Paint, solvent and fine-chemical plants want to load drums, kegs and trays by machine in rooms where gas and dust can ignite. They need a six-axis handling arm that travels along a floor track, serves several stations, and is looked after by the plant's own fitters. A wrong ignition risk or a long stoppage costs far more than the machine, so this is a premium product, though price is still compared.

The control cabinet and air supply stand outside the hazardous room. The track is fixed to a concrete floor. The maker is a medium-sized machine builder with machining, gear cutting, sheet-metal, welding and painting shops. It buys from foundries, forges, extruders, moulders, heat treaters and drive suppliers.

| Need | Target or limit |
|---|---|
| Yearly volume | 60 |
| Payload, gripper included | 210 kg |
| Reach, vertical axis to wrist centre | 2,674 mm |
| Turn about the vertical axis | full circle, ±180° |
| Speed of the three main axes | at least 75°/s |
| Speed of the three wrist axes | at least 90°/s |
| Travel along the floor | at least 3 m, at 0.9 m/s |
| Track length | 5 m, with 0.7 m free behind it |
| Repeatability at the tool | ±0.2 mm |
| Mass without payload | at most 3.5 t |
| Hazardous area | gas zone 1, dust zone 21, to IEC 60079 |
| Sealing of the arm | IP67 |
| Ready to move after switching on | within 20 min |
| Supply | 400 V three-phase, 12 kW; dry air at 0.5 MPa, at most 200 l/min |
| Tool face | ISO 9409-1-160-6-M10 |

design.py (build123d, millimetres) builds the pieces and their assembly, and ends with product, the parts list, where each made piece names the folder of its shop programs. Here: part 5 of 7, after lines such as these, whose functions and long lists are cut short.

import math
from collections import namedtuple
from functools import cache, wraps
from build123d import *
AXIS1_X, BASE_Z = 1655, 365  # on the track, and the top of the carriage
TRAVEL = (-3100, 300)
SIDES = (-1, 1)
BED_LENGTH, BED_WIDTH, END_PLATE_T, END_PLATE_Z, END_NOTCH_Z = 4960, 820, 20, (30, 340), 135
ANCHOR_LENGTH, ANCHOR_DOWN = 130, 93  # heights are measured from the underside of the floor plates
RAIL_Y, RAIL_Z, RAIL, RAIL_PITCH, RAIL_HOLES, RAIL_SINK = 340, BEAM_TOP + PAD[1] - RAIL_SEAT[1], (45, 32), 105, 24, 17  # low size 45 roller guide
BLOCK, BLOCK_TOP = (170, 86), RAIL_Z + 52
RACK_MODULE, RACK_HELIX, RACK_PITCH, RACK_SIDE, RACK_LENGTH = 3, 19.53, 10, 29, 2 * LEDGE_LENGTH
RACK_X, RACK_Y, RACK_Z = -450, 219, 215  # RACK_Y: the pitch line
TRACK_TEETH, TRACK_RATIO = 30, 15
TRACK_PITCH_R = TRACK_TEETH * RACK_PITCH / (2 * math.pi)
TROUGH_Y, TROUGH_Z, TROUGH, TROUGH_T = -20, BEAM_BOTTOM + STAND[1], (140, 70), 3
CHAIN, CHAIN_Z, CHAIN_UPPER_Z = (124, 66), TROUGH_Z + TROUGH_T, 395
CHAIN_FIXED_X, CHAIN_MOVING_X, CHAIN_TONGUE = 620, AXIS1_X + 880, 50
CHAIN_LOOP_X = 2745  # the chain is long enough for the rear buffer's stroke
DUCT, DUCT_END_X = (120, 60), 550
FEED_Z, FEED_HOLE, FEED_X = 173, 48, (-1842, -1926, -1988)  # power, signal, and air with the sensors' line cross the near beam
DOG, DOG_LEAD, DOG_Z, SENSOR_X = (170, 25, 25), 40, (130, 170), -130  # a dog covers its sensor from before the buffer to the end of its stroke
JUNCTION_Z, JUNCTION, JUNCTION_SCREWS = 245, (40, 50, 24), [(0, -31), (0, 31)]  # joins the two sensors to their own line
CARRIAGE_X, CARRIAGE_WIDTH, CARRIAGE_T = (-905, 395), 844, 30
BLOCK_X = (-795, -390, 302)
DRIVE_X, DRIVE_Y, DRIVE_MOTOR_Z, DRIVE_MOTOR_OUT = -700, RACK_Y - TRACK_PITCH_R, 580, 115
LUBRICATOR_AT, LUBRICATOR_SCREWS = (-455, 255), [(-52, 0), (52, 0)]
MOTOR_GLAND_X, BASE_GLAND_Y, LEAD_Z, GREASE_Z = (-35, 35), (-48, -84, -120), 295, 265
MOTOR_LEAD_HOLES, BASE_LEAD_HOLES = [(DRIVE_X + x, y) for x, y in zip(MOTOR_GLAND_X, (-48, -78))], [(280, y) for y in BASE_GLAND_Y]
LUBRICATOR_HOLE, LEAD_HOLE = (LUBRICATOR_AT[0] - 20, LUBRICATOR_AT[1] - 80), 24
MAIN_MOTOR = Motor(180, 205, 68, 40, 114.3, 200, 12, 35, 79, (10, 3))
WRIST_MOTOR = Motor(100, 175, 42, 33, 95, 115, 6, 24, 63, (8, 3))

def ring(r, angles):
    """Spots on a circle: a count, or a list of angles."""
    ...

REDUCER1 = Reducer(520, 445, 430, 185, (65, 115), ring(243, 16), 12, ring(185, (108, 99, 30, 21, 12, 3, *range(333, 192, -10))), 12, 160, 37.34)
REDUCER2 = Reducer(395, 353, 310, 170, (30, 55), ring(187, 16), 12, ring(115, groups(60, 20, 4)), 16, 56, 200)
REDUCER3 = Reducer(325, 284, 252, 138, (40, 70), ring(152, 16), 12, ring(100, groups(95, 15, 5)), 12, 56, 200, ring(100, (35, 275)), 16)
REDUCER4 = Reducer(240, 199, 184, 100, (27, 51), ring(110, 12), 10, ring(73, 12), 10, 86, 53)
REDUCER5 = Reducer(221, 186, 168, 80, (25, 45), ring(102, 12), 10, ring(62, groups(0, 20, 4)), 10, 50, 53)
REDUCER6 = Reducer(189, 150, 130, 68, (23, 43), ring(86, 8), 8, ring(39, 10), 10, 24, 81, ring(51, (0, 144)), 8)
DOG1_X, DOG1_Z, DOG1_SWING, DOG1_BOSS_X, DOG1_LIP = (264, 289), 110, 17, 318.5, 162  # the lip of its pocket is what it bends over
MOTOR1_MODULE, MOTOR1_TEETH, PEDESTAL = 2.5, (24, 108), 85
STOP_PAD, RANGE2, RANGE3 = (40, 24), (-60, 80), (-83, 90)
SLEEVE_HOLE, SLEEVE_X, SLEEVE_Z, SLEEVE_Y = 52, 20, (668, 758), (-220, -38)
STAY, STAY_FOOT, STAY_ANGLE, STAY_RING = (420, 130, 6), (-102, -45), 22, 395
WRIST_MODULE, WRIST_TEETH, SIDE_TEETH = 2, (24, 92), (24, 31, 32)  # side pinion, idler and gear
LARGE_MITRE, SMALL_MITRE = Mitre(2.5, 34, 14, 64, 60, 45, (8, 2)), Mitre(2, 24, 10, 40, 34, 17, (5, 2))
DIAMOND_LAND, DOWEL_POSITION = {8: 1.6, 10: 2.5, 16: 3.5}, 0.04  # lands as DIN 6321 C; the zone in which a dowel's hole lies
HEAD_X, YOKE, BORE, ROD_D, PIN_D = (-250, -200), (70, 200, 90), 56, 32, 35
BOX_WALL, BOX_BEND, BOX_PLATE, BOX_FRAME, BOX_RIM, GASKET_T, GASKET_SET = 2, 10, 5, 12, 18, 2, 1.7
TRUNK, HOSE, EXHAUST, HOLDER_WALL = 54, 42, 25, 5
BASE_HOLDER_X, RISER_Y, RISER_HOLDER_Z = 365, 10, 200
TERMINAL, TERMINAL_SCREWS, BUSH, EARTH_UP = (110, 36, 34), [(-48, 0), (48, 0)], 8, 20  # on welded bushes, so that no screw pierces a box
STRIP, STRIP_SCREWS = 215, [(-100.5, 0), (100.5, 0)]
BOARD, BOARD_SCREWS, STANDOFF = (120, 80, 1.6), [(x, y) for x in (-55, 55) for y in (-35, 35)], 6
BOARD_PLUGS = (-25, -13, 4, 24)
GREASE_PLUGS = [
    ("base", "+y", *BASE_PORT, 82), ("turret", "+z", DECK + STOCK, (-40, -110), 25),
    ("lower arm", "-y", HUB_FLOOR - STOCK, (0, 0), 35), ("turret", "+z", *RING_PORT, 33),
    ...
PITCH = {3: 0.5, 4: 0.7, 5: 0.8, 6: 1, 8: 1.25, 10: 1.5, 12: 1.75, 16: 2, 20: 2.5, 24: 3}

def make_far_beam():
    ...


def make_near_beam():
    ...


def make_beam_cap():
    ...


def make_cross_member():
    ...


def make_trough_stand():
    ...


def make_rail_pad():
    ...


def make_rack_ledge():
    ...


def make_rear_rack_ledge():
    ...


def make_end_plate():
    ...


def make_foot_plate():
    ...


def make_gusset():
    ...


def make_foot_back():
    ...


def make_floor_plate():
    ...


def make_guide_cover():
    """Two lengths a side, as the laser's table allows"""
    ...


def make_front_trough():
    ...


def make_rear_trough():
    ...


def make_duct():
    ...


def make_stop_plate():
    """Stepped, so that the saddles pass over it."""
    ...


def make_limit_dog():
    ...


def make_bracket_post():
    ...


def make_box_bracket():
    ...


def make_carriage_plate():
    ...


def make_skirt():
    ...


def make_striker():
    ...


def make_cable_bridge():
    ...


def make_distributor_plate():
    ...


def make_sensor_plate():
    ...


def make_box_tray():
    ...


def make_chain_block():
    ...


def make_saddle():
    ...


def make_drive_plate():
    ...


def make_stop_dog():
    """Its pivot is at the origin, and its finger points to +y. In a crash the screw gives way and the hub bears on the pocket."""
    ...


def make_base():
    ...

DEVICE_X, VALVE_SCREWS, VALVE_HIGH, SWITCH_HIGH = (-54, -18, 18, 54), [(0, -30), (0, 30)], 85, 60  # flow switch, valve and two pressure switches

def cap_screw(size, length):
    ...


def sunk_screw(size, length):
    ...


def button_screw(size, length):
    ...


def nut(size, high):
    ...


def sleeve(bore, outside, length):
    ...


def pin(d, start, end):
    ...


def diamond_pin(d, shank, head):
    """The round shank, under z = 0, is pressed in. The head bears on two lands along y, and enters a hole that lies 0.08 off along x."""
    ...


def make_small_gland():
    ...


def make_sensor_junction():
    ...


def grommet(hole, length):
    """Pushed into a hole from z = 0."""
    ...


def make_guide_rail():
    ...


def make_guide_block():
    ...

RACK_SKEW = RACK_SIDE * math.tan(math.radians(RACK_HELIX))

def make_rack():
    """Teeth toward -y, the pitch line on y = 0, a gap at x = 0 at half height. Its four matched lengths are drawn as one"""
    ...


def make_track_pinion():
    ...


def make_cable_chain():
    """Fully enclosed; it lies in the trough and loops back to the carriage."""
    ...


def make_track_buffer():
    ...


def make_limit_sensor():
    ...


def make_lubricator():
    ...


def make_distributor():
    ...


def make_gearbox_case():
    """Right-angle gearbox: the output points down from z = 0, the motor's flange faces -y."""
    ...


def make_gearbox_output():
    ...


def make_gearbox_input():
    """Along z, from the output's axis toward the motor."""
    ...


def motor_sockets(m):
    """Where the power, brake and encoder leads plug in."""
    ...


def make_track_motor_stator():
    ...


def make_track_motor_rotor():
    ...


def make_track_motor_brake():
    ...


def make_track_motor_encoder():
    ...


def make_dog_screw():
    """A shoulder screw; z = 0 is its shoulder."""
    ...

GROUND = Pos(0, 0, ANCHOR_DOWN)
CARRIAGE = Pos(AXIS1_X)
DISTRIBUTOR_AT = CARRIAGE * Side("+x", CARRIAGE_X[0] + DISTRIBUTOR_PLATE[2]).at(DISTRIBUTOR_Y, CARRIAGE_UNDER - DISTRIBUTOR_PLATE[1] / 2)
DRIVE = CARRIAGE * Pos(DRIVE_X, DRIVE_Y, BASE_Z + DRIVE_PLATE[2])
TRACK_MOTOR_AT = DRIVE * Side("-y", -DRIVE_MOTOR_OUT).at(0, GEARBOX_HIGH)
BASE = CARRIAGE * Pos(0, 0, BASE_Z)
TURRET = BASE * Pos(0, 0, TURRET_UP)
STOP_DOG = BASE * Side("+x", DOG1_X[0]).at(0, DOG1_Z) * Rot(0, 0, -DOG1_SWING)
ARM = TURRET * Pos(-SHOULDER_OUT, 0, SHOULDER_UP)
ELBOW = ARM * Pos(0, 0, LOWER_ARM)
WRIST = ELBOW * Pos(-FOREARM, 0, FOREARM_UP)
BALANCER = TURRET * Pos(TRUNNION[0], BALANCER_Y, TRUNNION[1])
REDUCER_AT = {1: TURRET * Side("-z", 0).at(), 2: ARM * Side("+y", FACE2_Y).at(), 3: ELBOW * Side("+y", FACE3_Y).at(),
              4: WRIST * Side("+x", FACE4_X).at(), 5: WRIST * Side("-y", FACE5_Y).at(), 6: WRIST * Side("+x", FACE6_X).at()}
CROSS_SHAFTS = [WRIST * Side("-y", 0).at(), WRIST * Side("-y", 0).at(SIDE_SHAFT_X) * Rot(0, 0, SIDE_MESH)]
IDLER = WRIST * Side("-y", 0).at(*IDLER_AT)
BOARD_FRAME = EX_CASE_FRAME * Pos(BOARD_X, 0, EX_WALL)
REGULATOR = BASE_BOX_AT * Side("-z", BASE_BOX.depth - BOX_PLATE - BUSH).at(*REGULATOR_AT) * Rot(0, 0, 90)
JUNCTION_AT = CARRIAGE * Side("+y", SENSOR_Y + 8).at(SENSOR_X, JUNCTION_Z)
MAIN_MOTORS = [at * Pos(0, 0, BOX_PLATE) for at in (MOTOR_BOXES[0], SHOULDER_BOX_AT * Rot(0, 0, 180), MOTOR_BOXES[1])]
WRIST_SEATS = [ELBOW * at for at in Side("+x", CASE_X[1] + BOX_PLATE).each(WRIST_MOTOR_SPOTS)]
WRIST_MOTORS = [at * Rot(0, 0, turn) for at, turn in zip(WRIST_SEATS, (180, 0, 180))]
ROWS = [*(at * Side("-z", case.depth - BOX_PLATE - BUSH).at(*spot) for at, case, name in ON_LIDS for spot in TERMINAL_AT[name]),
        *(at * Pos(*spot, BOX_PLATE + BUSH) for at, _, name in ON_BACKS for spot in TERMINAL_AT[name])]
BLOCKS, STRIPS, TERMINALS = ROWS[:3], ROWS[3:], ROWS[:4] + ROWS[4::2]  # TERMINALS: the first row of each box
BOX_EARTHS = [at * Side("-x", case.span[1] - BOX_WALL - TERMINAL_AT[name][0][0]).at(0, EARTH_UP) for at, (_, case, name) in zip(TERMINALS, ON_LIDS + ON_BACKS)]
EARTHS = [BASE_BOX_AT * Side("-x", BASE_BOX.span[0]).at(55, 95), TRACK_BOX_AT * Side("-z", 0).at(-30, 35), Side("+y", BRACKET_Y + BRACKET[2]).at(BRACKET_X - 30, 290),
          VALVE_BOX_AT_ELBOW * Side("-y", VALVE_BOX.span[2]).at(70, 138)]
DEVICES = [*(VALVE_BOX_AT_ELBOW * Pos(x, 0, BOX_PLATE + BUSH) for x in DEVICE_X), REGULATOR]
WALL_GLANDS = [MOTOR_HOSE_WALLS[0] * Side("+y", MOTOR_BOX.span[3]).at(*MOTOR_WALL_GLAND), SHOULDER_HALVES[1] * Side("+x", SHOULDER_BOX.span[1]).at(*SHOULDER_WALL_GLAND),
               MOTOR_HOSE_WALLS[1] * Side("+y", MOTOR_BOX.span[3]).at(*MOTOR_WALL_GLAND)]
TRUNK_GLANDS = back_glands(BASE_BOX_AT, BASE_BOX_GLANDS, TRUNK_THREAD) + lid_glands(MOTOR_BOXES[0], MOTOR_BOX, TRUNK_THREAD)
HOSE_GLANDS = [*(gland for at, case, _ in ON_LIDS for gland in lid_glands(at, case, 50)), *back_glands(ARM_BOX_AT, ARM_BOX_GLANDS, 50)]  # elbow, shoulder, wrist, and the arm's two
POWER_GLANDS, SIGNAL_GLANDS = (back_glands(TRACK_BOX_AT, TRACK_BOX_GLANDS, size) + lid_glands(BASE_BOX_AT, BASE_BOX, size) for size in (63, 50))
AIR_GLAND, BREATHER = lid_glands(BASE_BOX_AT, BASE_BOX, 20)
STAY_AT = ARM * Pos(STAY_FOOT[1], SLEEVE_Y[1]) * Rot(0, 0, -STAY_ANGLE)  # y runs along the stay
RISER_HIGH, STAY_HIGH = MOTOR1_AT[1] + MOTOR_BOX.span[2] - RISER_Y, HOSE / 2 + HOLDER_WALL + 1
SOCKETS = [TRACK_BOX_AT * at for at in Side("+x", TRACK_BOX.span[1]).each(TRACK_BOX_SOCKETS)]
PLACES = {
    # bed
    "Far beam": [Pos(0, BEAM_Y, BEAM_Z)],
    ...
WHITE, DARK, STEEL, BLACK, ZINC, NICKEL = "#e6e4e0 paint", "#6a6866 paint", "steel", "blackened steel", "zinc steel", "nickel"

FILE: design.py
def threads(make):
    """The threads among a piece's features."""
    make()
    found = []
    for f in make.features:
        if f["kind"] == "hole" and "thread" in f:
            size, pitch, depth = f["thread"]
            found += [(size, pitch, f["side"].point(*spot), f["side"].point(*spot, -depth), False) for spot in f["spots"]]
        for size, pitch, start, end, male in [(*f["thread"], True)] if f["kind"] == "stud" else f.get("threads", ()):
            found.append((size, pitch, (0, 0, start), (0, 0, end), male))
    return {"threads": [{"male": male, "d": size, "pitch": pitch, "from": tuple(a), "to": tuple(b)} for size, pitch, a, b, male in found]} if found else {}


def made(make, material, finish):
    return {"folder": make.__name__.removeprefix("make_"), "material": material, "finish": finish, **threads(make)}


def bought(name, grams, finish, make=None):
    return {"bought": name, "grams": grams, "finish": finish, **(threads(make) if make else {})}


def fully_threaded(size, length, grams):
    thread = {"male": True, "d": size, "pitch": PITCH[size], "from": (0, 0, 0), "to": (0, 0, -length)}
    return {**bought(f"fully threaded socket screw M{size} x {length}", grams, ZINC), "threads": [thread]}


def silicone_ring(bore, cord):
    return {"bought": f"ORING {bore:g}x{cord}", "material": "silicone"}


def rubber(name, grams):
    return {**bought(name, grams, "black rubber"), "material": "rubber NBR"}


def viton_seal(size, grams):
    return {**rubber("FKM shaft seal {} x {} x {}".format(*size), grams), "material": "rubber FKM"}


def dowelled(face, on_face, on_bore, spots):
    """Dowel holes in a face, measured from that face and from a bore; each datum is a point as the face sees it."""
    return {"datums": [tuple(face.point(*on_face)), tuple(face.point(*on_bore))],
            "features": [{"at": tuple(face.point(*spot, -5)), "size": "H7", "position": DOWEL_POSITION} for spot in spots]}


def each(*names):
    """The copies of these pieces; a name with a number stands for that copy alone."""
    return [copy for name in names for copy in ([f"{name}-{k + 1}" for k in range(len(PLACES[name]))] if name in PLACES else [name])]


def spot(at, x=0, y=0, z=0):
    return tuple((GROUND * at * Pos(x, y, z)).position)


def share(name, k, of):
    """The k-th of several equal shares of a piece's copies."""
    count = len(PLACES[name]) // of
    return each(name)[k * count:(k + 1) * count]


def some(name, *numbers):
    return [f"{name}-{k}" for k in numbers]


def plugs(*links):
    return some("Grease plug", *(k for k, (link, *_) in enumerate(GREASE_PLUGS, 1) if link in links))


def rows(*numbers):
    """These rows of terminals, with their bushes and screws."""
    names = each("Terminal block", "Terminal strip")
    return [copy for k in numbers for copy in (*share("Terminal bush", k - 1, len(ROWS)), names[k - 1], *share("Terminal screw", k - 1, len(ROWS)))]


# ================================================================ joins
def joined(how, names, *partners):
    """Joins each copy to the partners in turn."""
    copies, others = each(*names.split(", ")), each(*partners)
    return [[copy, others[k * len(others) // len(copies)], how] for k, copy in enumerate(copies)]


PLAIN_BOXES = ("Motor", "Arm", "Base", "Track", "Valve")
WELDS = [
    ("Cross member", "Far beam"), ("Cross member", "Near beam"), ("Trough stand", "Cross member"), ("Beam cap", "Near beam", "Far beam", "Far beam", "Near beam"),
    ("Rail pad, Rack ledge, Rear rack ledge", "Far beam", "Near beam", "Far beam"), ("Gusset", "Foot plate"), ("Gusset", "Far beam", "Near beam"), ("Foot back", "Far beam", "Near beam"),
    ("Foot plate", *each("Cross member")[1:-1], *each("Cross member")[-2:0:-1]), ("Trough stand", "Front trough", "Rear trough"), ("Duct", "Front trough"),
    ("Stop plate, Limit dog, Bracket post", "Near beam"), ("Stop plate", "Cross member-2", "Cross member-8"), ("Bracket post", "Box bracket"),
    ("Skirt, Striker, Cable bridge, Distributor plate, Sensor plate, Box tray", "Carriage plate"), ("Chain block", "Box tray"),
    *[(f"{box} box wrap", f"{box} box {part}") for box in PLAIN_BOXES for part in ("back", "frame")],
    *[(f"{name}-1", f"{name}-2") for name in ("Arm box wrap", "Base box wrap", "Valve box wrap", "Wrist box snout")], ("Wrist box top", "Wrist box bottom"),
    *[("Motor box hose wall", f"Motor box {part}") for part in ("back", "frame", "wrap")], *[("Shoulder box hose wall", f"Shoulder box {part}") for part in ("front", "frame", "wrap")],
    ("Base hose holder", "Carriage plate"), ("Riser holder", "Motor box wrap-1"), ("Stay holder", "Hose stay"),
    *[("Track box socket wall", f"Track box {part}") for part in ("back", "frame", "wrap")],
    ("Shoulder box back, Shoulder box front", "Shoulder box neck"), ("Shoulder box wrap", "Shoulder box front"), ("Shoulder box wrap", "Shoulder box frame"),
    ("Wrist box snout", "Wrist box back"), ("Wrist box snout, Wrist box top, Wrist box bottom", "Wrist box front"), ("Wrist box top, Wrist box bottom", "Wrist box frame"),
    ("Terminal bush", "Motor box lid", "Elbow box lid", "Shoulder box lid", "Wrist box lid", *[f"{box} box back" for box in ("Arm", "Base", "Track") for _ in SIDES]),
    ("Board case bush", "Base box back"), ("Device bush", *["Valve box back"] * len(DEVICE_X), "Base box lid"),
    ("Box earth stud", "Motor box hose wall-1", "Motor box wrap-2", "Shoulder box wrap-1", "Wrist box top", "Arm box wrap-1", "Base box wrap-1", "Track box socket wall"),
    ("Earth stud", "Base box wrap-2", "Track box back", "Box bracket", "Valve box wrap-1"), ("Track box nut", "Box bracket"), ("Handle", "Arm box lid", "Track box lid"),
]
PRESS_FITS = [
    ("Base dowel, Base diamond pin", "Carriage plate"), ("Tilt arm dowel, Tilt arm diamond pin", "Tilt housing"), ("Gear case dowel, Gear case diamond pin", "Elbow"), ("Guard tube", "Turret"), ("Bore seal", "Base"), ("Forearm seal", "Forearm"), ("Axis 1 pinion", "Main motor rotor-1"),
    ("Wrist pinion", "Wrist motor rotor-1", "Wrist motor rotor-2"), ("Axis 4 gear", "Axis 4 tube"), ("Axis 5 gear, Axis 5 nose", "Axis 5 tube"), ("Axis 6 coupling", "Axis 6 shaft"),
    ("Large mitre", "Axis 5 nose", "Reducer 5 input"), ("Small mitre", "Axis 6 shaft", "Cross shaft", "Reducer 6 input"), ("Side pinion, Side gear", "Cross shaft"),
    ("Tube 4 bearing inner", "Axis 4 tube"), ("Tube 4 bearing outer", "Gear case lid"), ("Tube 5 rear bearing inner", "Axis 5 tube"), ("Tube 5 rear bearing outer", "Axis 4 gear"),
    ("Tube 5 front bearing inner", "Axis 5 nose"), ("Tube 5 front bearing outer", "Bearing cartridge"), ("Shaft 6 bearing inner", "Axis 6 shaft"), ("Shaft 6 bearing outer", "Axis 5 nose"),
    ("Tilt bearing inner", "Wrist body"), ("Tilt bearing outer", "Tilt housing"), ("Cross shaft bearing inner", "Cross shaft"), ("Cross shaft bearing outer", "Wrist body", "Tilt housing"),
    ("Idler pin", "Tilt housing"), ("Idler bearing inner", "Idler pin"), ("Idler bearing outer", "Side idler"), ("Shaft 6 middle bearing inner", "Axis 6 shaft"), ("Shaft 6 middle bearing outer", "Axis 5 tube"),
    ("Tube 4 seal", "Forearm"), ("Tube 5 seal", "Axis 4 gear"), ("Shaft 6 seal", "Axis 5 gear"), ("Coupling plug", "Axis 6 coupling"), ("Tilt seal", "Tilt housing"),
    ("Reducer 3 dowel", "Lower arm"), ("Reducer 6 dowel", "Tool flange"), ("Arm sleeve", "Lower arm"), ("Bore sleeve", "Guard tube"),
    ("Rod bush, Rod wiper", "Balancer head"), ("Trunnion bush", "Balancer yoke"), ("Feed grommet", "Near beam", "Near beam", "Front trough"), ("Lead grommet", "Carriage plate"),
]
GLUED = [("Rating plate", "Base box wrap-1")]
# Screws take thread locker, and machined faces that close a box or a gear room take flange sealant; neither is listed as a join
JOINS = [join for how, pairs in (("weld", WELDS), ("press", PRESS_FITS), ("glue", GLUED)) for pair in pairs for join in joined(how, *pair)]


# ================================================================ joints and drives
EAST, WEST, FAR, NEAR, UP, DOWN = (1, 0, 0), (-1, 0, 0), (0, 1, 0), (0, -1, 0), (0, 0, 1), (0, 0, -1)


def hinge(name, on, moves, at, axis, *limits):
    return {"name": name, "type": "hinge", "on": on, "moves": moves, "at": spot(at), "axis": axis, **({"range": limits} if limits else {})}


def idler(body, on, at, axis):
    return hinge(body, on, body, at, axis)


def geared(follows, drive, ratio, follower, driver):
    return {"follows": follows, "drive": drive, "ratio": ratio, "between": each(follower, driver)}


def reduced(follows, k, ratio):
    return {**geared(follows, f"axis {k}", ratio, f"Reducer {k} input", f"Reducer {k} carrier"), "unit": True}


def drive(joint, motor, k, rated, peak, speed, **more):
    return {"joint": joint, "by": [f"{motor} motor stator-{k}", f"{motor} motor rotor-{k}"], "rated": rated, "peak": peak, "speed": speed, "brake": True, **more}


JOINTS = [
    {"name": "track", "type": "slide", "on": "frame", "moves": "carriage", "at": spot(CARRIAGE, 0, RAIL_Y, RAIL_Z + RAIL[1]), "axis": EAST, "range": TRAVEL},
    hinge("axis 1", "carriage", "turret", TURRET, UP, -180, 180),
    hinge("axis 2", "turret", "lower arm", REDUCER_AT[2], NEAR, *RANGE2),
    hinge("axis 3", "lower arm", "elbow", REDUCER_AT[3], FAR, *RANGE3),
    hinge("axis 4", "elbow", "wrist", REDUCER_AT[4], WEST, -360, 360),
    hinge("axis 5", "wrist", "tilt", WRIST, FAR, -120, 120),
    hinge("axis 6", "tilt", "flange", REDUCER_AT[6], WEST, -360, 360),
    hinge("balancer", "turret", "balancer", BALANCER, FAR, -20, 20),
    {**hinge("stop dog", "carriage", "stop dog", STOP_DOG, EAST, 0, 2 * DOG1_SWING), "holds_by": "load"},
    {"name": "rod", "type": "slide", "on": "balancer", "moves": "rod", "at": spot(BALANCER, HEAD_X[0]), "axis": WEST, "range": (-2, 160)},
    idler("track pinion", "carriage", DRIVE, UP), idler("track rotor", "carriage", TRACK_MOTOR_AT, NEAR),
    idler("centre gear", "turret", TURRET, UP), idler("rotor 1", "turret", MAIN_MOTORS[0], UP),
    idler("rotor 2", "turret", MAIN_MOTORS[1], NEAR), idler("rotor 3", "elbow", MAIN_MOTORS[2], FAR),
    idler("tube 4", "elbow", REDUCER_AT[4], WEST), idler("rotor 4", "elbow", WRIST_SEATS[0], WEST),
    idler("input 5", "wrist", REDUCER_AT[5], FAR), idler("tube 5", "wrist", WRIST * Pos(LARGE_MITRE.back), WEST), idler("rotor 5", "elbow", WRIST_SEATS[1], WEST),
    idler("input 6", "tilt", REDUCER_AT[6], WEST), idler("cross shaft B", "tilt", CROSS_SHAFTS[1], FAR), idler("side idler", "tilt", IDLER, FAR),
    idler("cross shaft A", "wrist", CROSS_SHAFTS[0], FAR), idler("shaft 6", "wrist", WRIST * Pos(LARGE_MITRE.back - 18), WEST),
]
# The wrist's trains are differentials: tube 5 and shaft 6 are carried round by axis 4, and the side gears by axis 5. A couple names one driver only
COUPLES = [
    geared("track pinion", "track", math.degrees(1 / TRACK_PITCH_R), "Track pinion", "Rack"),
    {**geared("track rotor", "track pinion", TRACK_RATIO, "Gearbox input", "Gearbox output"), "unit": True},
    reduced("centre gear", 1, REDUCER1.ratio - 1), geared("rotor 1", "centre gear", -MOTOR1_TEETH[1] / MOTOR1_TEETH[0], "Axis 1 pinion", "Reducer 1 input"),
    reduced("rotor 2", 2, REDUCER2.ratio), reduced("rotor 3", 3, -REDUCER3.ratio),
    reduced("tube 4", 4, REDUCER4.ratio), geared("rotor 4", "tube 4", -WRIST_TEETH[1] / WRIST_TEETH[0], "Wrist pinion-1", "Axis 4 gear"),
    reduced("input 5", 5, REDUCER5.ratio), geared("tube 5", "input 5", 1, "Large mitre-1", "Large mitre-2"),
    geared("rotor 5", "tube 5", -WRIST_TEETH[1] / WRIST_TEETH[0], "Wrist pinion-2", "Axis 5 gear"),
    reduced("input 6", 6, REDUCER6.ratio), geared("cross shaft B", "input 6", 1, "Small mitre-3", "Small mitre-4"),
    geared("side idler", "cross shaft B", -SIDE_TEETH[2] / SIDE_TEETH[1], "Side idler", "Side gear"),
    geared("cross shaft A", "side idler", -SIDE_TEETH[1] / SIDE_TEETH[0], "Side pinion", "Side idler"), geared("shaft 6", "cross shaft A", -1, "Small mitre-1", "Small mitre-2"),
]
STOPS = [
    {"joint": joint, "at": at, "between": [mover, stop]} for joint, ends, movers, stops in (
        ("track", TRAVEL, each("Striker"), each("Track buffer")),
        ("axis 2", RANGE2, ["Lower arm-1"] * 2, each("Shoulder pad")[::-1]), ("axis 3", RANGE3, ["Elbow-1"] * 2, each("Elbow pad")))
    for at, mover, stop in zip(ends, movers, stops)
]
# At the joint: the motor's torque times the ratio, at 80% for a reducer and 92% for the gearbox, and no more than the reducer bears.
# Motor 5 turns with axis 4 too, and motor 6 with axes 4 and 5, of which "with" names one
DRIVES = [
    drive("track", "Track", 1, 2700, 7500, 1000), drive("axis 1", "Main", 1, 4150, 10400, 100), drive("axis 2", "Main", 2, 5100, 12800, 90), drive("axis 3", "Main", 3, 4900, 12200, 85),
    drive("axis 4", "Wrist", 1, 1300, 3250, 109), drive("axis 5", "Wrist", 2, 1300, 3250, 105, **{"with": "axis 4"}), drive("axis 6", "Wrist", 3, 680, 1950, 200, **{"with": "axis 4"}),
]


# Inside the boxes the cores have 300 mm of spare length, so that a lid can be laid aside; they are drawn by the shortest way
# A motor has a screened power lead (4 x 2.5 mm2, or 4 x 1.5 in the wrist), a brake lead and an encoder lead. With the four purge leads they fill 48% and 40% of the two
# wide hoses, and 56%, 56% and 41% of the three narrow ones; the purge air passes between them.
MAIN_LEADS, WRIST_LEADS = (11, 5, 6.5), (9.5, 5, 6.5)
# In the chain each motor has a flexing cable of its own, with its brake pair, on the outer shelf: 139 mm is 10.7 diameters. On the inner shelf 113 mm is 11 of the signal cables'.
CHAIN_POWER, CHAIN_SIGNAL, SHELF = (13, 13, 13, 11.5, 11.5, 11.5, 11.5), (10, 10, 10, 10), 13
LEAD, AIR, SENSORS, CORES, BEND = 11.5, 12, 7, 9, 3.1  # diameters, and the bend radius in diameters
LEAD_POLES = (0, 11, 19)  # where a motor's three leads leave their row of terminals
EARTH = "#9fb52c rubber"


def on(body, at, *points):
    return [(body, (at * Pos(*point)).position) for point in points]


def cable(d, corners, finish="#8a8886 rubber"):
    """A cable along straight runs between corners (body, point), bent round at each."""
    runs = [b - a for (_, a), (_, b) in zip(corners, corners[1:])]
    ways = [run.normalized() for run in runs]
    wanted = [0, *(BEND * d * math.tan(math.radians(a.get_angle(b)) / 2) for a, b in zip(ways, ways[1:])), 0]
    room = [min(1, (run.length - 1) / max(wanted[k] + wanted[k + 1], 1)) for k, run in enumerate(runs)]
    through = [(*corners[0], ways[0])]
    for k, (body, point) in enumerate(corners[1:-1], 1):
        reach = max(wanted[k] * min(room[k - 1:k + 1]), 1)
        through += [(body, point - ways[k - 1] * reach, ways[k - 1]), (body, point + ways[k] * reach, ways[k])]
    return {"d": d, "finish": finish, "through": [[body, tuple(GROUND.position + point), tuple(way)] for body, point, way in [*through, (*corners[-1], ways[-1])]]}


def out_of(body, gland, length):
    """From the inner end of a gland to a corner in front of it."""
    return on(body, gland, (0, 0, -9), (0, 0, length))


def to_terminal(body, gland, terminal, pole, inward, d=CORES):
    """The cores from a gland to a pole of the terminal block."""
    mouth, corner, top, over = on(body, gland, (0, 0, -9), (0, 0, -inward)) + on(body, terminal, (8 * pole, 0, TERMINAL[2]), (8 * pole, 0, TERMINAL[2] + BEND * d + 3))
    return cable(d, [mouth, corner, over, top], "black rubber")


def motor_leads(body, motor, at, terminal, first):
    """Power, brake and encoder leads from the terminal block to a motor's sockets."""
    leads = []
    for k, (socket, d, colour) in enumerate(zip(motor_sockets(motor), WRIST_LEADS if motor is WRIST_MOTOR else MAIN_LEADS, ("orange rubber", "black rubber", "green rubber"))):
        side = math.copysign(TERMINAL[1] / 2, (terminal.inverse() * at).position.Y)
        start = on(body, terminal, *[(first + LEAD_POLES[k], side * out, 12) for out in ((1, 3.5) if motor is WRIST_MOTOR else (1,))])
        level = (at.inverse() * terminal * Pos(0, 0, 12)).position.Z
        leads.append(cable(d, start + on(body, at, (*socket[:2], level), socket), colour))
    return leads


def track_line(d, start, turn, lane, shelf, finish, inlet):
    """From the corners of start into the duct, where it turns at y = turn; along its lane and shelf round the chain, and on by the corners of inlet."""
    low, high = CHAIN_Z + CHAIN[1] / 2 - shelf, CHAIN_UPPER_Z + CHAIN[1] / 2 + shelf
    (x, _, z), r = start[-1][1], (high - low) / 2
    loop = [(CHAIN_LOOP_X + u, lane, low + r + v) for u, v in ring(r / math.cos(math.pi / 8), (-67.5, -22.5, 22.5, 67.5))]
    duct = on("frame", Location(), (x, turn, z), (FEED_X[0] + 300, turn, z), (DUCT_END_X - 100 if shelf > 0 else FEED_X[0] + 700, lane, low), (CHAIN_FIXED_X + 50, lane, low))
    return cable(d, start + duct + on("carriage", Location(), *loop, (CHAIN_MOVING_X - 25, lane, high)) + inlet, finish)


def bundle(sizes, spots, glands, turn, first_lane, pitch, shelf, finish):
    """Cables that share a multi-cable gland at each end, and lie side by side in the chain."""
    lines = []
    for k, (d, (u, v)) in enumerate(zip(sizes, sorted(spots))):
        start, (x, y, z) = glands[0].position + Vector(-u, -9, v), glands[1].position + Vector(0, u, v)
        lines.append(track_line(d, [("frame", start)], turn + u, first_lane + pitch * k, shelf, finish, on("carriage", Location(), (x + 55, y, z), (x - 9, y, z))))
    return lines


def under_carriage(gland, hole):
    """From a gland of the base box down through the carriage plate."""
    x, y = AXIS1_X + hole[0], hole[1]
    return on("carriage", Location(), (gland.position.X + 9, y, gland.position.Z), (x, y, gland.position.Z), (x, y, LEAD_Z))


def grease_line(k, *way):
    x, y, z = (DISTRIBUTOR_AT * Pos(8 * k - 28, -10, 25)).position
    return cable(4, on("carriage", Location(), (x, y, z), (x + 20, y, z), (x + 60, 20 + 6 * k, z)) + on("carriage", CARRIAGE, (way[0][0], 20 + 6 * k, z), *way), "white plastic")


def arm_hoses():
    """Base, motor 1, shoulder, arm, motor 3, wrist and valve box. The hoses that cross axes 2 and 3 start at or near the axis, so they turn like cranks, beyond all others."""
    (base, motor1), (elbow, shoulder, wrist, *arm), (x1, y1, _) = TRUNK_GLANDS, HOSE_GLANDS, (TURRET.inverse() * TRUNK_GLANDS[1]).position
    low, clear, turn = TRUNK / 2 + 0.5, 32 + BEND * HOSE, (STAY_HIGH - (SLEEVE_X - STAY_FOOT[1]) * math.cos(math.radians(STAY_ANGLE))) / -math.sin(math.radians(STAY_ANGLE))
    feed, onward = (on("lower arm", at, (0, 0, -9)) + on("lower arm", ARM, (SLEEVE_X, SLEEVE_Y[1] + turn, z)) + on("lower arm", STAY_AT, (STAY_HIGH, STAY[0] + 30, z)) for at, z in zip(arm, SLEEVE_Z))
    trunks = [
        out_of("carriage", base, 120) + on("carriage", BASE, (245, 56, low), (-28, -6, low), (-28, -6, 222))
        + on("turret", TURRET, (0, RISER_Y, 130), (0, RISER_Y, RISER_HOLDER_Z + 45), (-190, RISER_Y + 4, 720), (x1 + 20, y1 + 11, 720)) + out_of("turret", motor1, 50)[::-1],
        out_of("turret", WALL_GLANDS[0], WALL_GLANDS[1].position.Y - WALL_GLANDS[0].position.Y) + on("turret", WALL_GLANDS[1], (0, 0, -9)),
    ]
    hoses = [
        out_of("turret", shoulder, 130) + on("lower arm", ARM, (470, 830, 150), (440, 690, 640)) + feed[::-1],
        onward + on("lower arm", ARM, (430, 690, SLEEVE_Z[1])) + on("lower arm", elbow, (0, 0, clear)) + on("elbow", elbow, (0, 0, -9)),
        out_of("elbow", WALL_GLANDS[2], clear - 2) + on("elbow", ELBOW, (405, 380, 258)) + out_of("elbow", wrist, clear)[::-1],
    ]
    exhaust = (out_of("elbow", PLACES["Wrist box small gland"][0], 110) + on("elbow", ELBOW, (350, 325, 275), (200, 325, 200), (60, 440, 190))
               + out_of("elbow", PLACES["Valve box gland"][0], 150)[::-1])
    lines = [cable(HOSE, way) for way in hoses]
    del lines[0]["through"][2]  # the bend at the shoulder's swivel fitting hangs free
    return [cable(TRUNK, way) for way in trunks] + lines + [cable(EXHAUST, exhaust)]


def track_wiring():
    """The thirteen lines of the chain, and the leads and grease lines under the carriage."""
    lines = bundle(CHAIN_POWER, [(0, 0), *ring(14.5, range(0, 360, 60))], POWER_GLANDS, TROUGH_Y - 15, TROUGH_Y - 46, 14, SHELF, "orange rubber")
    lines += bundle(CHAIN_SIGNAL, [(0, 0), *ring(12, (60, 180, 300))], SIGNAL_GLANDS, TROUGH_Y + 24, TROUGH_Y + 2, 10.5, -SHELF, "green rubber")
    x, y, z = CHAIN_MOVING_X - AXIS1_X - 55, TROUGH_Y + 50, CHAIN_UPPER_Z + CHAIN[1] / 2 + SHELF
    lines.append(track_line(AIR, on("frame", PLACES["Track box small gland"][0], (0, 0, -9)), y, y - 6, -SHELF, "blue plastic", out_of("carriage", AIR_GLAND, 55)[::-1]))
    start = out_of("frame", PLACES["Fine gland"][0], 42) + on("frame", Location(), (FEED_X[2] - 8, -BED_WIDTH / 2 - 15, FEED_Z - SHELF))
    to_junction = on("carriage", CARRIAGE, (x, y, z), (x, 85, z), (x, 85, LEAD_Z), (SENSOR_X, 80, LEAD_Z)) + on("carriage", JUNCTION_AT, (0, 0, 80), (0, 0, JUNCTION[2]))
    lines.append(track_line(SENSORS, start, y, y, SHELF, "blue rubber", to_junction))
    for sensor, u, out in zip(PLACES["Limit sensor"], (-12, 12), (70, 52)):
        lines.append(cable(5, on("carriage", sensor, (0, 0, 30), (0, 0, out)) + on("carriage", JUNCTION_AT, (u, 14, out), (u, 14, JUNCTION[2])), "blue rubber"))
    for k, (hole, motor_gland) in enumerate(zip(MOTOR_LEAD_HOLES, PLACES["Track motor gland"])):
        way = under_carriage(PLACES["Base box small gland"][1 + k], BASE_LEAD_HOLES[k]) + on("carriage", CARRIAGE, (*hole, LEAD_Z), (*hole, BASE_Z + 20))
        lines.append(cable((LEAD, CHAIN_SIGNAL[0])[k], way + out_of("carriage", motor_gland, 55)[::-1], ("orange rubber", "green rubber")[k]))
    x, y = LUBRICATOR_HOLE
    way = on("carriage", CARRIAGE, (x + 4, y - 50, LEAD_Z + 12), (x + 4, y, LEAD_Z + 12), (x + 4, y, BASE_Z + 60), (x + 4, LUBRICATOR_AT[1] - 33.8, BASE_Z + 60))
    lines.append(cable(5, under_carriage(PLACES["Fine gland"][1], BASE_LEAD_HOLES[2])[:2] + on("carriage", CARRIAGE, (*BASE_LEAD_HOLES[2], LEAD_Z + 16)) + way, "black rubber"))
    lines.append(grease_line(7, (x - 4, y - 50, GREASE_Z), (x - 4, y, GREASE_Z), (x - 4, y, BASE_Z + 35), (x - 4, LUBRICATOR_AT[1] - 33.8, BASE_Z + 35)))
    lines.append(grease_line(6, (DRIVE_X - 75, DRIVE_Y - 40, GREASE_Z), (DRIVE_X - 75, DRIVE_Y, RACK_Z + 15), (DRIVE_X - TRACK_PITCH_R - 5, DRIVE_Y, RACK_Z + 15)))
    for k, (u, s) in enumerate((u, s) for u in BLOCK_X for s in SIDES):
        way = -math.copysign(1, u)
        lines.append(grease_line(k, *[(u + way * (BLOCK[0] / 2 + off), s * (RAIL_Y - 34), GREASE_Z) for off in (200 if u == BLOCK_X[0] else 115, 0)]))
    return lines


def box_wiring():
    """The cores, leads and air tubes inside the boxes."""
    small, lines = PLACES["Base box small gland"], []
    for body, terminal, glands, inward in (
            ("turret", ROWS[0], [TRUNK_GLANDS[1], WALL_GLANDS[0]], 60), ("elbow", ROWS[1], [HOSE_GLANDS[0], WALL_GLANDS[2]], 40), ("turret", ROWS[2], [HOSE_GLANDS[1], WALL_GLANDS[1]], 55),
            ("elbow", ROWS[3], [PLACES["Wrist box small gland"][0], HOSE_GLANDS[2]], 80), ("lower arm", ROWS[4], HOSE_GLANDS[3:4], 80), ("lower arm", ROWS[5], HOSE_GLANDS[4:], 110),
            ("carriage", ROWS[6], TRUNK_GLANDS[:1], 80), ("carriage", ROWS[6], [*small[1:], PLACES["Fine gland"][1]], 160),
            ("carriage", ROWS[7], [SIGNAL_GLANDS[1], POWER_GLANDS[1]], 90), ("frame", ROWS[9], [SIGNAL_GLANDS[0], POWER_GLANDS[0]], 80)):
        lines += [to_terminal(body, at, terminal, (5 if inward < 70 else 3 if inward < 150 else 1) - 3 * k, inward, 7 if inward < 70 else CORES) for k, at in enumerate(glands)]
    for at, row, pole in zip(SOCKETS, ROWS[:7:-1], (8, 6)):
        lines.append(cable(CORES, on("frame", at, (0, 0, -12), (0, 0, -45)) + on("frame", row, (8 * pole, 0, TERMINAL[2] + 55), (8 * pole, 0, TERMINAL[2])), "black rubber"))
    for body, first in (("lower arm", 4), ("carriage", 6), ("frame", 8)):  # links between the two strips of a box
        side = math.copysign(TERMINAL[1] / 2, (ROWS[first].inverse() * ROWS[first + 1]).position.Y)
        for x, d, finish in ((-40, CORES, "black rubber"), (88, 4, EARTH)):
            lines.append(cable(d, on(body, ROWS[first], (x, side, EARTH_UP)) + on(body, ROWS[first + 1], (x, -side, EARTH_UP)), finish))
    lines.append(cable(SENSORS, out_of("frame", PLACES["Sensor socket"][0], -60) + out_of("frame", PLACES["Fine gland"][0], -60)[::-1], "blue rubber"))
    lines.append(cable(AIR, on("frame", PLACES["Air coupling"][0], (0, 0, -12), (0, 0, -55)) + out_of("frame", PLACES["Track box small gland"][0], -55)[::-1], "blue plastic"))
    lines.append(cable(AIR, out_of("carriage", small[0], -140) + on("carriage", REGULATOR, (0, 0, VALVE_HIGH + 42), (0, 0, VALVE_HIGH)), "blue plastic"))
    lines.append(cable(4, out_of("carriage", BREATHER, -BOX_PLATE - BUSH - 66) + on("carriage", REGULATOR, (16, 0, 66)), "blue plastic"))  # outside air to the back of the diaphragm
    for body, at, terminal in zip(("turret", "turret", "elbow"), MAIN_MOTORS, (TERMINALS[0], TERMINALS[2], TERMINALS[1])):
        lines += motor_leads(body, MAIN_MOTOR, at, terminal, -35)
    for at, first in zip(WRIST_MOTORS, (-45, 25, -10)):
        lines += motor_leads("elbow", WRIST_MOTOR, at, TERMINALS[3], first)
    for k, gland in enumerate(PLACES["Board case gland"]):
        lines.append(cable(7, out_of("carriage", gland, 55) + on("carriage", ROWS[6 + k], (-62, 0, TERMINAL[2] + 26), (-62, 0, TERMINAL[2])), "black rubber"))
        for y in BOARD_PLUGS[2 * k:2 * k + 2]:
            lines.append(cable(3, out_of("carriage", gland, -26) + on("carriage", BOARD_FRAME, (BOARD[0] / 2 + 16, y, 7), (BOARD[0] / 2 - 3, y, 7)), "black rubber"))
    (flow, valve, *switches), (outlet, breather), inlet = DEVICES[:4], PLACES["Flame arrester"], PLACES["Valve box gland"][0]
    for device, high in ((flow, VALVE_HIGH - 12), (valve, VALVE_HIGH - 12), *((at, SWITCH_HIGH - 12) for at in switches)):
        lines.append(cable(4, out_of("elbow", inlet, -30) + on("elbow", device, (0, -17, high + 32), (0, -17, high)), "black rubber"))
    lines += [cable(AIR, on("elbow", valve, (-16, 0, 40)) + on("elbow", flow, (16, 0, 40)), "blue plastic"), cable(AIR, on("elbow", flow, (0, 0, VALVE_HIGH)) + on("elbow", outlet, (0, 0, -9)), "blue plastic")]
    lines += [cable(4, out_of("elbow", breather, -35) + on("elbow", at, (0, 17, SWITCH_HIGH + 20), (0, 17, SWITCH_HIGH - 12)), "blue plastic") for at in switches]
    for k, (body, terminal, earth) in enumerate(zip(("turret", "elbow", "turret", "elbow", "lower arm", "carriage", "frame"), TERMINALS, BOX_EARTHS)):
        lines.append(cable(4, on(body, terminal, ((TERMINAL[0] if k < len(BLOCKS) else STRIP) / 2 - 14, 0, EARTH_UP)) + on(body, earth, (0, 0, 18)), EARTH))
    return lines + [cable(6, on("frame", EARTHS[1], (0, 0, 18), (0, 0, 55)) + on("frame", EARTHS[2], (0, 0, 45), (0, 0, 18)), EARTH)]


def wiring():
    return arm_hoses() + track_wiring() + box_wiring()


# ================================================================ order of assembly
def put(names, way=UP, travel=300):
    """One step; a list of ways is a path."""
    return [{"put": each(*names.split(", ")), **({"path": way} if isinstance(way, list) else {"from": way, "travel": travel})}]


def singly(names, way=UP, travel=300):
    return [step for copy in each(*names.split(", ")) for step in put(copy, way, travel)]


def axially(names, travel=80, axis=UP):
    """Each copy comes along an axis of its own, as a screw does."""
    steps = []
    for name in names.split(", "):
        ways = {}
        for copy in each(name):
            kind, k = copy.rsplit("-", 1)
            at = PLACES[kind][int(k) - 1]
            ways.setdefault(tuple(round(c, 6) + 0.0 for c in (at * Pos(*axis)).position - at.position), []).append(copy)
        steps += [{"put": copies, "from": way, "travel": travel} for way, copies in ways.items()]
    return steps


def in_turn(names, travel):
    """Screws that each go in by a way of their own."""
    return [step for copy in each(*names.split(", ")) for step in axially(copy, travel)]


def built(name, steps, way=UP, travel=300):
    """A group that is put together aside, and then goes in."""
    return [{"group": name, "steps": steps}, *put(f"@{name}", way, travel)]


def among(name, k, of):
    return ", ".join(share(name, k, of))


def bearing(name, way, travel=60, k=1):
    return put(f"{name} bearing inner-{k}, {name} bearing outer-{k}", way, travel)


def reducer(k, way, travel, extra=()):
    """O-rings are stretched over their spigots; "opened" is the nearest word"""
    unit = put(", ".join(f"Reducer {k} {part}" for part in ("case", "carrier", "input", "main bearing", "lip seal")))
    ring_on = [{"put": each(f"Reducer {k} case ring"), "in_place": "opened"}]
    return built(f"reducer {k}", unit + ring_on + list(extra), way, travel) + axially(f"Reducer {k} case screw") + put(f"Reducer {k} face ring", way, 40)


def motor(kind, k, way, travel, extra=()):
    unit = put(", ".join(f"{kind} motor {part}-{k}" for part in ("stator", "rotor", "brake", "encoder")))
    ring_on = [] if kind == "Track" else [{"put": [f"{kind} motor ring-{k}"], "in_place": "opened"}]
    return built(f"{kind} motor {k}", unit + ring_on + list(extra), way, travel)


def box(name, way, k=1, inside=()):
    """A welded box, with what is screwed to its back plate."""
    walls = {"Shoulder": "Shoulder box neck, Shoulder box front, Shoulder box wrap, Shoulder box hose wall", "Wrist": "Wrist box snout, Wrist box front, Wrist box top, Wrist box bottom",
             "Track": "Track box socket wall, Track box wrap", "Motor": f"Motor box hose wall-{k}, Motor box wrap-{k}"}
    return put(f"{name} box back-{k}") + singly(walls.get(name, f"{name} box wrap-{2 * k - 1}, {name} box wrap-{2 * k}"), way, 420) + put(f"{name} box frame-{k}", way, 60) + list(inside)


def terminal(way, *numbers):
    return [{"put": copies, "from": way, "travel": 400} for k in numbers for copies in (rows(k)[:2], rows(k)[2:3], rows(k)[3:])]


def fitting(gland, lock_nut, *path):
    """A gland goes in from outside, and its nut on from inside: straight, or by a path through the box's mouth."""
    return axially(gland) + (put(lock_nut, list(path)) if path else axially(lock_nut, 400))


def screwed(copies, travel=80):
    return axially(", ".join(copies), travel)


def sprung(names):
    """Rings that are stretched or squeezed into their grooves."""
    return [{"put": [copy], "in_place": "opened"} for copy in each(*names.split(", "))]


def cross_bearings(k):
    return (bearing("Cross shaft", NEAR, k=2 * k - 1) + singly(f"Inner spacer-{k}, Outer spacer-{k}", NEAR, 80) + bearing("Cross shaft", NEAR, k=2 * k) + sprung(f"Circlip-{k}")
            + axially(f"Small key-{2 * k + 2}", 20, EAST))


def earthed(k, way):
    """A stud and its nut go in through the box's mouth."""
    inward = (BOX_EARTHS[k - 1] * Pos(0, 0, 25)).position - BOX_EARTHS[k - 1].position
    return singly(f"Box earth stud-{k}, Box earth nut-{k}", [tuple(inward), tuple(Vector(way) * 420)])


def lid(name, way, fittings, k=1, of=1, path=None, plate_name=None):
    screws = put(among(f"{name} box screw", k - 1, of), way, 40)
    return put(f"{name} box gasket-{k}", path or way, 40) + built(f"{name} lid {k}", put(plate_name or f"{name} box lid-{k}") + fittings, path or way, 70) + screws

def order():
    bed = (put("Cross member") + put("Far beam, Near beam") + axially("Beam cap", 40, EAST) + put("Trough stand") + singly("Rail pad, Rack ledge, Rear rack ledge") + axially("Foot plate", 150, FAR) + axially("Foot back, Gusset", 150, FAR)
           + singly("Front trough, Rear trough, Duct, Stop plate") + put("Limit dog", FAR, 40) + put("Bracket post", NEAR)
           + built("bracket", put("Box bracket") + put("Track box nut", FAR) + singly("Earth stud-3, Earth nut-3", FAR), NEAR))
    track_box = box("Track", NEAR, 1, singly("Earth stud-2, Earth nut-2", FAR) + earthed(7, NEAR) + axially("Track box small gland, Fine gland-1, Sensor socket, Air coupling, Relief valve-1")
                    + fitting("Track box gland", "Power nut-1") + fitting("Signal gland-1", "Signal nut-1")
                    + axially("Supply socket, Signal socket") + singly("Socket nut", [(-40, 0, 0), (0, -300, 0)]) + terminal(NEAR, 9, 10))
    track = (put("Floor plate") + put("Anchor") + put("Anchor nut") + built("bed", bed) + in_turn("Levelling nut, Holding nut", 100) + in_turn("Levelling screw, Holding screw", 180) + singly("Guide rail") + axially("Rail screw")
             + put("Rack", NEAR, 60) + axially("Rack screw", 120) + axially("Ledge screw", 40) + axially("Track buffer") + axially("Feed grommet", 30) + put("Guide block", EAST, 1800)
             + built("track box", track_box, NEAR) + axially("Track box bolt", 220) + lid("Track", NEAR, put("Handle-2", NEAR)))
    gearbox = put("Gearbox case, Gearbox output, Gearbox input") + put("Drive plate", DOWN) + axially("Gearbox screw")
    carriage = (put("Carriage plate") + put("Skirt, Striker, Cable bridge, Distributor plate, Sensor plate", DOWN) + put("Box tray", EAST) + put("Chain block, Base hose holder") + put("Base dowel, Base diamond pin, Lead grommet") + put("Saddle", DOWN) + axially("Saddle screw", 260)
                + put("Distributor", EAST, 40) + axially("Distributor screw, Limit sensor") + axially("Sensor junction, Junction screw", 40) + built("gearbox", gearbox) + axially("Drive plate screw")
                + singly("Track pinion, Pinion washer, Pinion screw", DOWN) + motor("Track", 1, NEAR, 120, axially("Track motor gland")) + axially("Track motor screw", 320) + put("Lubricator") + axially("Lubricator screw", 60))
    track += (built("carriage", carriage, (RACK_SKEW, 0, RACK_SIDE), 320) + axially("Block screw") + put("Guide cover-1, Guide cover-2", WEST, 2500) + put("Guide cover-3, Guide cover-4", EAST, 2500)
              + axially("Cover screw", 40) + axially("End plate", 60, EAST) + axially("End plate screw"))
    base_box = box("Base", EAST, 1, singly("Earth stud-1, Earth nut-1", NEAR) + earthed(6, EAST) + put("Rating plate") + fitting("Base hose gland", "Trunk nut-1", (30, 0, 0), (0, 0, 30), (400, 0, 0)) + axially("Base box small gland-2, Base box small gland-3, Fine gland-2")
                   + terminal(EAST, 7, 8) + axially("Board case bush", 340))
    board_case = put("Board case") + axially("Purge board, Board screw", 100) + axially("Board case gland, Board case lid, Board case screw")
    base_lid = (fitting("Base box gland", "Power nut-2") + fitting("Signal gland-2", "Signal nut-2") + axially("Base box small gland-1, Regulator breather, Relief valve-2")
                + screwed(share("Device bush", 4, 5)) + put("Air regulator", WEST) + screwed(share("Device screw", 4, 5), 120))
    base = (put("Base") + axially("Base screw") + singly("Bore seal, Dog shim, Stop dog") + axially("Dog screw", 180) + screwed(plugs("base"), 30) + built("base box", base_box, [(33, 0, 0), (0, 0, 300)]) + axially("Base box bolt", 330)
            + built("board case", board_case, EAST, 340) + axially("Board case bolt", 340) + lid("Base", EAST, base_lid, path=[(25, 0, 0), (0, 0, 25), (75, 0, 0), (0, 0, 250)]) + put("Cable chain", EAST, 2300)
            + axially("Chain screw, Chain end screw", 120) + axially("Chain nut", 30))
    motor_box = box("Motor", UP, 1, earthed(1, UP) + put("Riser holder", NEAR, 40) + fitting("Motor box gland-2", "Trunk nut-3", (0, -30, 0), (0, 0, 420)))
    shoulder_box = box("Shoulder", FAR, 1, earthed(3, FAR) + fitting("Shoulder wall gland", "Trunk nut-4", (-30, 0, 0), (0, 420, 0)))
    elbow_box = box("Motor", FAR, 2, earthed(2, FAR) + fitting("Elbow wall gland", "Trunk nut-5", (0, 0, -30), (0, 420, 0)))
    turret = (reducer(1, UP, 300) + put("Turret") + built("guard tube", put("Guard tube") + axially("Bore sleeve", 40), UP, 330) + axially("Reducer 1 output screw", 120) + screwed(plugs("turret"), 120) + built("motor box 1", motor_box)
              + screwed(some("Box back screw", 1, 2, 3, 4), 420) + motor("Main", 1, UP, 480, singly("Axis 1 pinion, Axis 1 washer, Axis 1 end screw", DOWN)) + axially("Motor 1 screw", 420)
              + lid("Motor", UP, fitting("Motor box gland-1", "Trunk nut-2") + terminal(DOWN, 1), 1, 2) + reducer(2, NEAR, 450) + axially("Shoulder pad", 30) + built("shoulder box", shoulder_box, FAR)
              + screwed(some("Box back screw", 5, 6, 7, 8), 380) + motor("Main", 2, FAR, 450) + axially("Motor 2 screw", 380) + lid("Shoulder", FAR, fitting("Shoulder box gland", "Hose nut-2") + terminal(NEAR, 3)))
    balancer = (put("Balancer head") + sprung("Rod seal") + singly("Barrel ring, Balancer barrel", EAST, 80) + singly("Rod bush, Rod wiper", WEST, 30) + put("Balancer yoke", EAST) + axially("Tie screw", 260)
                + axially("Oil plug, Filling coupling, Pressure gauge, Bursting disc") + axially("Trunnion bush", 40, DOWN)
                + built("piston", put("Balancer rod") + put("Balancer piston", EAST) + sprung("Piston ring, Piston seal, Guide band"), EAST, 560) + put("Rod eye", WEST) + put("Accumulator ring", EAST, 40)
                + put("Accumulator-1", [(20, 0, 0), (0, 0, -150)]) + put("Accumulator-2", [(20, 0, 0), (0, 0, 150)]) + put("Balancer plate", EAST) + axially("Accumulator nut"))
    lower_arm = (built("lower arm", put("Lower arm") + put("Reducer 3 dowel", FAR, 40) + axially("Elbow pad, Arm sleeve", 30), NEAR) + axially("Reducer 2 output screw", 220) + screwed(plugs("lower arm"), 220) + built("balancer", balancer, EAST, 600)
                 + axially("Trunnion pin, Crank pin", 120, DOWN) + axially("Trunnion screw, Crank pin screw", 40) + put("Box bar", NEAR) + axially("Bar screw")
                 + built("arm box", box("Arm", NEAR, 1, earthed(5, NEAR) + fitting("Arm box gland", "Hose nut-4, Hose nut-5") + terminal(NEAR, 5, 6)), NEAR) + axially("Arm box bolt", 220) + lid("Arm", NEAR, put("Handle-1", NEAR)))
    valve_box = box("Valve", FAR, 1, singly("Earth stud-4, Earth nut-4") + screwed(each("Device bush")[:8], 180) + put("Flow switch, Exhaust valve, Pressure switch", FAR) + screwed(each("Device screw")[:8], 180))
    wrist_box = box("Wrist", EAST, 1, earthed(4, EAST) + put("Blanking plug", NEAR) + put("Plug nut", [(0, 30, 0), (400, 0, 0)]))
    pinions = [singly(f"Wrist pinion spacer-{k}, Wrist pinion-{k}, Wrist pinion washer-{k}, Wrist pinion screw-{k}", WEST) for k in (1, 2)]
    elbow = (put("Elbow") + put("Gear case dowel, Gear case diamond pin", WEST) + screwed(plugs("elbow")) + reducer(3, NEAR, 200) + built("wrist box", wrist_box, EAST) + screwed(some("Box back screw", 13, 14), 400)
             + motor("Wrist", 3, [(75, 0, 0), (0, 0, 20), (400, 0, 0)], 0) + motor("Wrist", 1, EAST, 480, pinions[0]) + motor("Wrist", 2, EAST, 480, pinions[1]) + axially("Wrist motor screw", 300)
             + lid("Wrist", EAST, fitting("Wrist box gland", "Hose nut-3") + axially("Wrist box small gland") + terminal(WEST, 4)) + built("motor box 3", elbow_box, FAR)
             + screwed(some("Box back screw", 9, 10, 11, 12), 420) + motor("Main", 3, FAR, 480) + axially("Motor 3 screw", 420)
             + lid("Motor", FAR, fitting("Elbow box gland", "Hose nut-1") + terminal(NEAR, 2), 2, 2, plate_name="Elbow box lid") + built("valve box", valve_box, FAR) + axially("Valve box bolt", 200) + lid("Valve", FAR, axially("Valve box gland, Flame arrester")))
    tube5 = (put("Axis 5 tube") + built("shaft 6", put("Axis 6 shaft") + bearing("Shaft 6 middle", WEST, 200) + axially("Small key-1", 20, EAST)
                                       + singly("Axis 6 coupling, Coupling plug", EAST, 80), WEST, 1000) + put("Axis 5 nose", WEST) + put("Bearing cartridge", WEST)
             + bearing("Tube 5 front", WEST) + axially("Large key-4", 20, EAST) + put("Large mitre-1", WEST) + bearing("Shaft 6", WEST) + put("Mitre shim-1", WEST) + axially("Small key-2", 5, EAST)
             + put("Small mitre-1", WEST))
    wrist = (put("Wrist body") + built("cross shaft A", put("Cross shaft-1") + put("Mitre shim-2", FAR) + axially("Small key-3", 20, EAST) + put("Small mitre-2", FAR), FAR)
             + cross_bearings(1) + built("tube 5", tube5, EAST) + reducer(5, FAR, 150, put("Large mitre-2", NEAR)))
    idler_gear = put("Side idler") + bearing("Idler", NEAR) + bearing("Idler", NEAR, k=2) + put("Idler pin", NEAR) + put("Idler spacer", FAR)
    tilt = (put("Tilt housing") + put("Tilt seal", NEAR, 80) + put("Tilt arm dowel, Tilt arm diamond pin", FAR) + put("Small mitre-3", [(0, 28, 0), (-150, 0, 0)]) + built("cross shaft B", put("Cross shaft-2") + put("Mitre shim-3", FAR) + axially("Small key-5", 20, EAST), NEAR)
            + cross_bearings(2) + singly("Side gear, Side washer-2, Side screw-2", NEAR)
            + reducer(6, WEST, 150, put("Input shim", EAST) + put("Small mitre-4", EAST))
            + built("tool flange", put("Tool flange") + put("Reducer 6 dowel", EAST, 40), WEST) + axially("Reducer 6 output screw, Flange plug"))
    forearm = (put("Gear case lid") + bearing("Tube 4", EAST) + built("forearm tube", put("Forearm") + put("Tube 4 seal", EAST, 40), WEST) + in_turn("Forearm screw", 60) + put("Axis 4 tube", WEST, 900) + put("Forearm seal", WEST, 150)
               + axially("Large key-1, Large key-2", 12, EAST) + put("Axis 4 gear", EAST) + reducer(4, WEST, 150) + built("wrist", wrist, WEST, 950) + in_turn("Reducer 4 output screw", 50)
               + put("Tube 5 seal", EAST, 80) + bearing("Tube 5 rear", EAST) + axially("Large key-3", 20, EAST) + singly("Axis 5 gear, Shaft 6 seal", EAST)
               + built("tilt", tilt, NEAR) + bearing("Tilt", NEAR) + built("idler", idler_gear, NEAR) + singly("Side pinion, Side washer-1, Side screw-1, Side cover", NEAR)
               + axially("Side cover screw") + put("Tilt arm", FAR) + axially("Tilt arm screw, Reducer 5 output screw") + screwed(plugs("forearm", "wrist body", "tilt housing", "tilt arm", "side cover")))
    stay = built("hose stay", put("Hose stay") + axially("Stay holder", 40), FAR) + axially("Stay screw", 40)
    return track + base + turret + lower_arm + built("elbow", elbow, FAR) + axially("Reducer 3 output screw", 160) + built("forearm", forearm, WEST) + axially("Gear case screw") + stay


if __name__ == "__main__":
    assembly = Compound(children=[
        *[GROUND * at * make_far_beam() for at in PLACES["Far beam"]],  # Far beam
        *[GROUND * at * make_near_beam() for at in PLACES["Near beam"]],  # Near beam
        *[GROUND * at * make_beam_cap() for at in PLACES["Beam cap"]],  # Beam cap
        *[GROUND * at * make_cross_member() for at in PLACES["Cross member"]],  # Cross member
        *[GROUND * at * make_trough_stand() for at in PLACES["Trough stand"]],  # Trough stand
        *[GROUND * at * make_rail_pad() for at in PLACES["Rail pad"]],  # Rail pad
        *[GROUND * at * make_rack_ledge() for at in PLACES["Rack ledge"]],  # Rack ledge
        *[GROUND * at * make_rear_rack_ledge() for at in PLACES["Rear rack ledge"]],  # Rear rack ledge
        *[GROUND * at * make_foot_plate() for at in PLACES["Foot plate"]],  # Foot plate
        *[GROUND * at * make_gusset() for at in PLACES["Gusset"]],  # Gusset
        *[GROUND * at * make_foot_back() for at in PLACES["Foot back"]],  # Foot back
        *[GROUND * at * make_floor_plate() for at in PLACES["Floor plate"]],  # Floor plate
        *[GROUND * at * cap_screw(20, 120) for at in PLACES["Levelling screw"]],  # Levelling screw
        *[GROUND * at * nut(20, 18) for at in PLACES["Levelling nut"]],  # Levelling nut
        *[GROUND * at * cap_screw(16, 130) for at in PLACES["Holding screw"]],  # Holding screw
        *[GROUND * at * nut(16, 14.8) for at in PLACES["Holding nut"]],  # Holding nut
        *[GROUND * at * pin(16, -ANCHOR_LENGTH, 0) for at in PLACES["Anchor"]],  # Anchor
        *[GROUND * at * nut(16, 14.8) for at in PLACES["Anchor nut"]],  # Anchor nut
        *[GROUND * at * make_end_plate() for at in PLACES["End plate"]],  # End plate
        *[GROUND * at * sunk_screw(12, 35) for at in PLACES["End plate screw"]],  # End plate screw
        *[GROUND * at * make_front_trough() for at in PLACES["Front trough"]],  # Front trough
        *[GROUND * at * make_rear_trough() for at in PLACES["Rear trough"]],  # Rear trough
        *[GROUND * at * make_duct() for at in PLACES["Duct"]],  # Duct
        *[GROUND * at * make_stop_plate() for at in PLACES["Stop plate"]],  # Stop plate
        *[GROUND * at * make_track_buffer() for at in PLACES["Track buffer"]],  # Track buffer
        *[GROUND * at * make_limit_dog() for at in PLACES["Limit dog"]],  # Limit dog
        *[GROUND * at * make_guide_rail() for at in PLACES["Guide rail"]],  # Guide rail
        *[GROUND * at * cap_screw(12, 40) for at in PLACES["Rail screw"]],  # Rail screw
        *[GROUND * at * make_rack() for at in PLACES["Rack"]],  # Rack
        *[GROUND * at * cap_screw(8, 35) for at in PLACES["Rack screw"]],  # Rack screw
        *[GROUND * at * button_screw(8, 12) for at in PLACES["Ledge screw"]],  # Ledge screw
        *[GROUND * at * make_guide_cover() for at in PLACES["Guide cover"]],  # Guide cover
        *[GROUND * at * button_screw(5, 10) for at in PLACES["Cover screw"]],  # Cover screw
        *[GROUND * at * make_bracket_post() for at in PLACES["Bracket post"]],  # Bracket post
        *[GROUND * at * make_box_bracket() for at in PLACES["Box bracket"]],  # Box bracket
        *[GROUND * at * make_cable_chain() for at in PLACES["Cable chain"]],  # Cable chain
        *[GROUND * at * cap_screw(6, 16) for at in PLACES["Chain screw"]],  # Chain screw
        *[GROUND * at * nut(6, 5.2) for at in PLACES["Chain nut"]],  # Chain nut
        *[GROUND * at * grommet(FEED_HOLE, 13) for at in PLACES["Feed grommet"]],  # Feed grommet
        *[GROUND * at * make_carriage_plate() for at in PLACES["Carriage plate"]],  # Carriage plate
        *[GROUND * at * make_skirt() for at in PLACES["Skirt"]],  # Skirt
        *[GROUND * at * make_striker() for at in PLACES["Striker"]],  # Striker
        *[GROUND * at * make_cable_bridge() for at in PLACES["Cable bridge"]],  # Cable bridge
        *[GROUND * at * grommet(LEAD_HOLE, CARRIAGE_T) for at in PLACES["Lead grommet"]],  # Lead grommet
        *[GROUND * at * make_distributor_plate() for at in PLACES["Distributor plate"]],  # Distributor plate
        *[GROUND * at * make_sensor_plate() for at in PLACES["Sensor plate"]],  # Sensor plate
        *[GROUND * at * make_box_tray() for at in PLACES["Box tray"]],  # Box tray
        *[GROUND * at * make_chain_block() for at in PLACES["Chain block"]],  # Chain block
        *[GROUND * at * cap_screw(6, 16) for at in PLACES["Chain end screw"]],  # Chain end screw
        *[GROUND * at * make_saddle() for at in PLACES["Saddle"]],  # Saddle
        *[GROUND * at * cap_screw(16, 80) for at in PLACES["Saddle screw"]],  # Saddle screw
        *[GROUND * at * make_guide_block() for at in PLACES["Guide block"]],  # Guide block
        *[GROUND * at * sunk_screw(10, 35) for at in PLACES["Block screw"]],  # Block screw
        *[GROUND * at * make_drive_plate() for at in PLACES["Drive plate"]],  # Drive plate
        *[GROUND * at * cap_screw(10, 30) for at in PLACES["Drive plate screw"]],  # Drive plate screw
        *[GROUND * at * make_gearbox_case() for at in PLACES["Gearbox case"]],  # Gearbox case
        *[GROUND * at * make_gearbox_output() for at in PLACES["Gearbox output"]],  # Gearbox output
        *[GROUND * at * make_gearbox_input() for at in PLACES["Gearbox input"]],  # Gearbox input
        *[GROUND * at * sunk_screw(10, 25) for at in PLACES["Gearbox screw"]],  # Gearbox screw
        *[GROUND * at * make_track_pinion() for at in PLACES["Track pinion"]],  # Track pinion
        *[GROUND * at * sleeve(13, 50, 6) for at in PLACES["Pinion washer"]],  # Pinion washer
        *[GROUND * at * cap_screw(12, 25) for at in PLACES["Pinion screw"]],  # Pinion screw
        *[GROUND * at * make_track_motor_stator() for at in PLACES["Track motor stator"]],  # Track motor stator
        *[GROUND * at * make_track_motor_rotor() for at in PLACES["Track motor rotor"]],  # Track motor rotor
        *[GROUND * at * make_track_motor_brake() for at in PLACES["Track motor brake"]],  # Track motor brake
        *[GROUND * at * make_track_motor_encoder() for at in PLACES["Track motor encoder"]],  # Track motor encoder
        *[GROUND * at * cap_screw(10, 35) for at in PLACES["Track motor screw"]],  # Track motor screw
        *[GROUND * at * make_small_gland() for at in PLACES["Track motor gland"]],  # Track motor gland
        *[GROUND * at * make_lubricator() for at in PLACES["Lubricator"]],  # Lubricator
        *[GROUND * at * cap_screw(6, 20) for at in PLACES["Lubricator screw"]],  # Lubricator screw
        *[GROUND * at * make_distributor() for at in PLACES["Distributor"]],  # Distributor
        *[GROUND * at * cap_screw(5, 35) for at in PLACES["Distributor screw"]],  # Distributor screw
        *[GROUND * at * make_limit_sensor() for at in PLACES["Limit sensor"]],  # Limit sensor
        *[GROUND * at * make_sensor_junction() for at in PLACES["Sensor junction"]],  # Sensor junction
        *[GROUND * at * cap_screw(4, 10) for at in PLACES["Junction screw"]],  # Junction screw
        *[GROUND * at * make_base() for at in PLACES["Base"]],  # Base
        *[GROUND * at * cap_screw(20, 55) for at in PLACES["Base screw"]],  # Base screw
        *[GROUND * at * pin(16, 0, 50) for at in PLACES["Base dowel"]],  # Base dowel
        *[GROUND * at * diamond_pin(16, 22, 23) for at in PLACES["Base diamond pin"]],  # Base diamond pin
        *[GROUND * at * make_stop_dog() for at in PLACES["Stop dog"]],  # Stop dog
        *[GROUND * at * make_dog_screw() for at in PLACES["Dog screw"]],  # Dog screw
        *[GROUND * at * sleeve(12.1, 18, 1.8) for at in PLACES["Dog shim"]],  # Dog shim
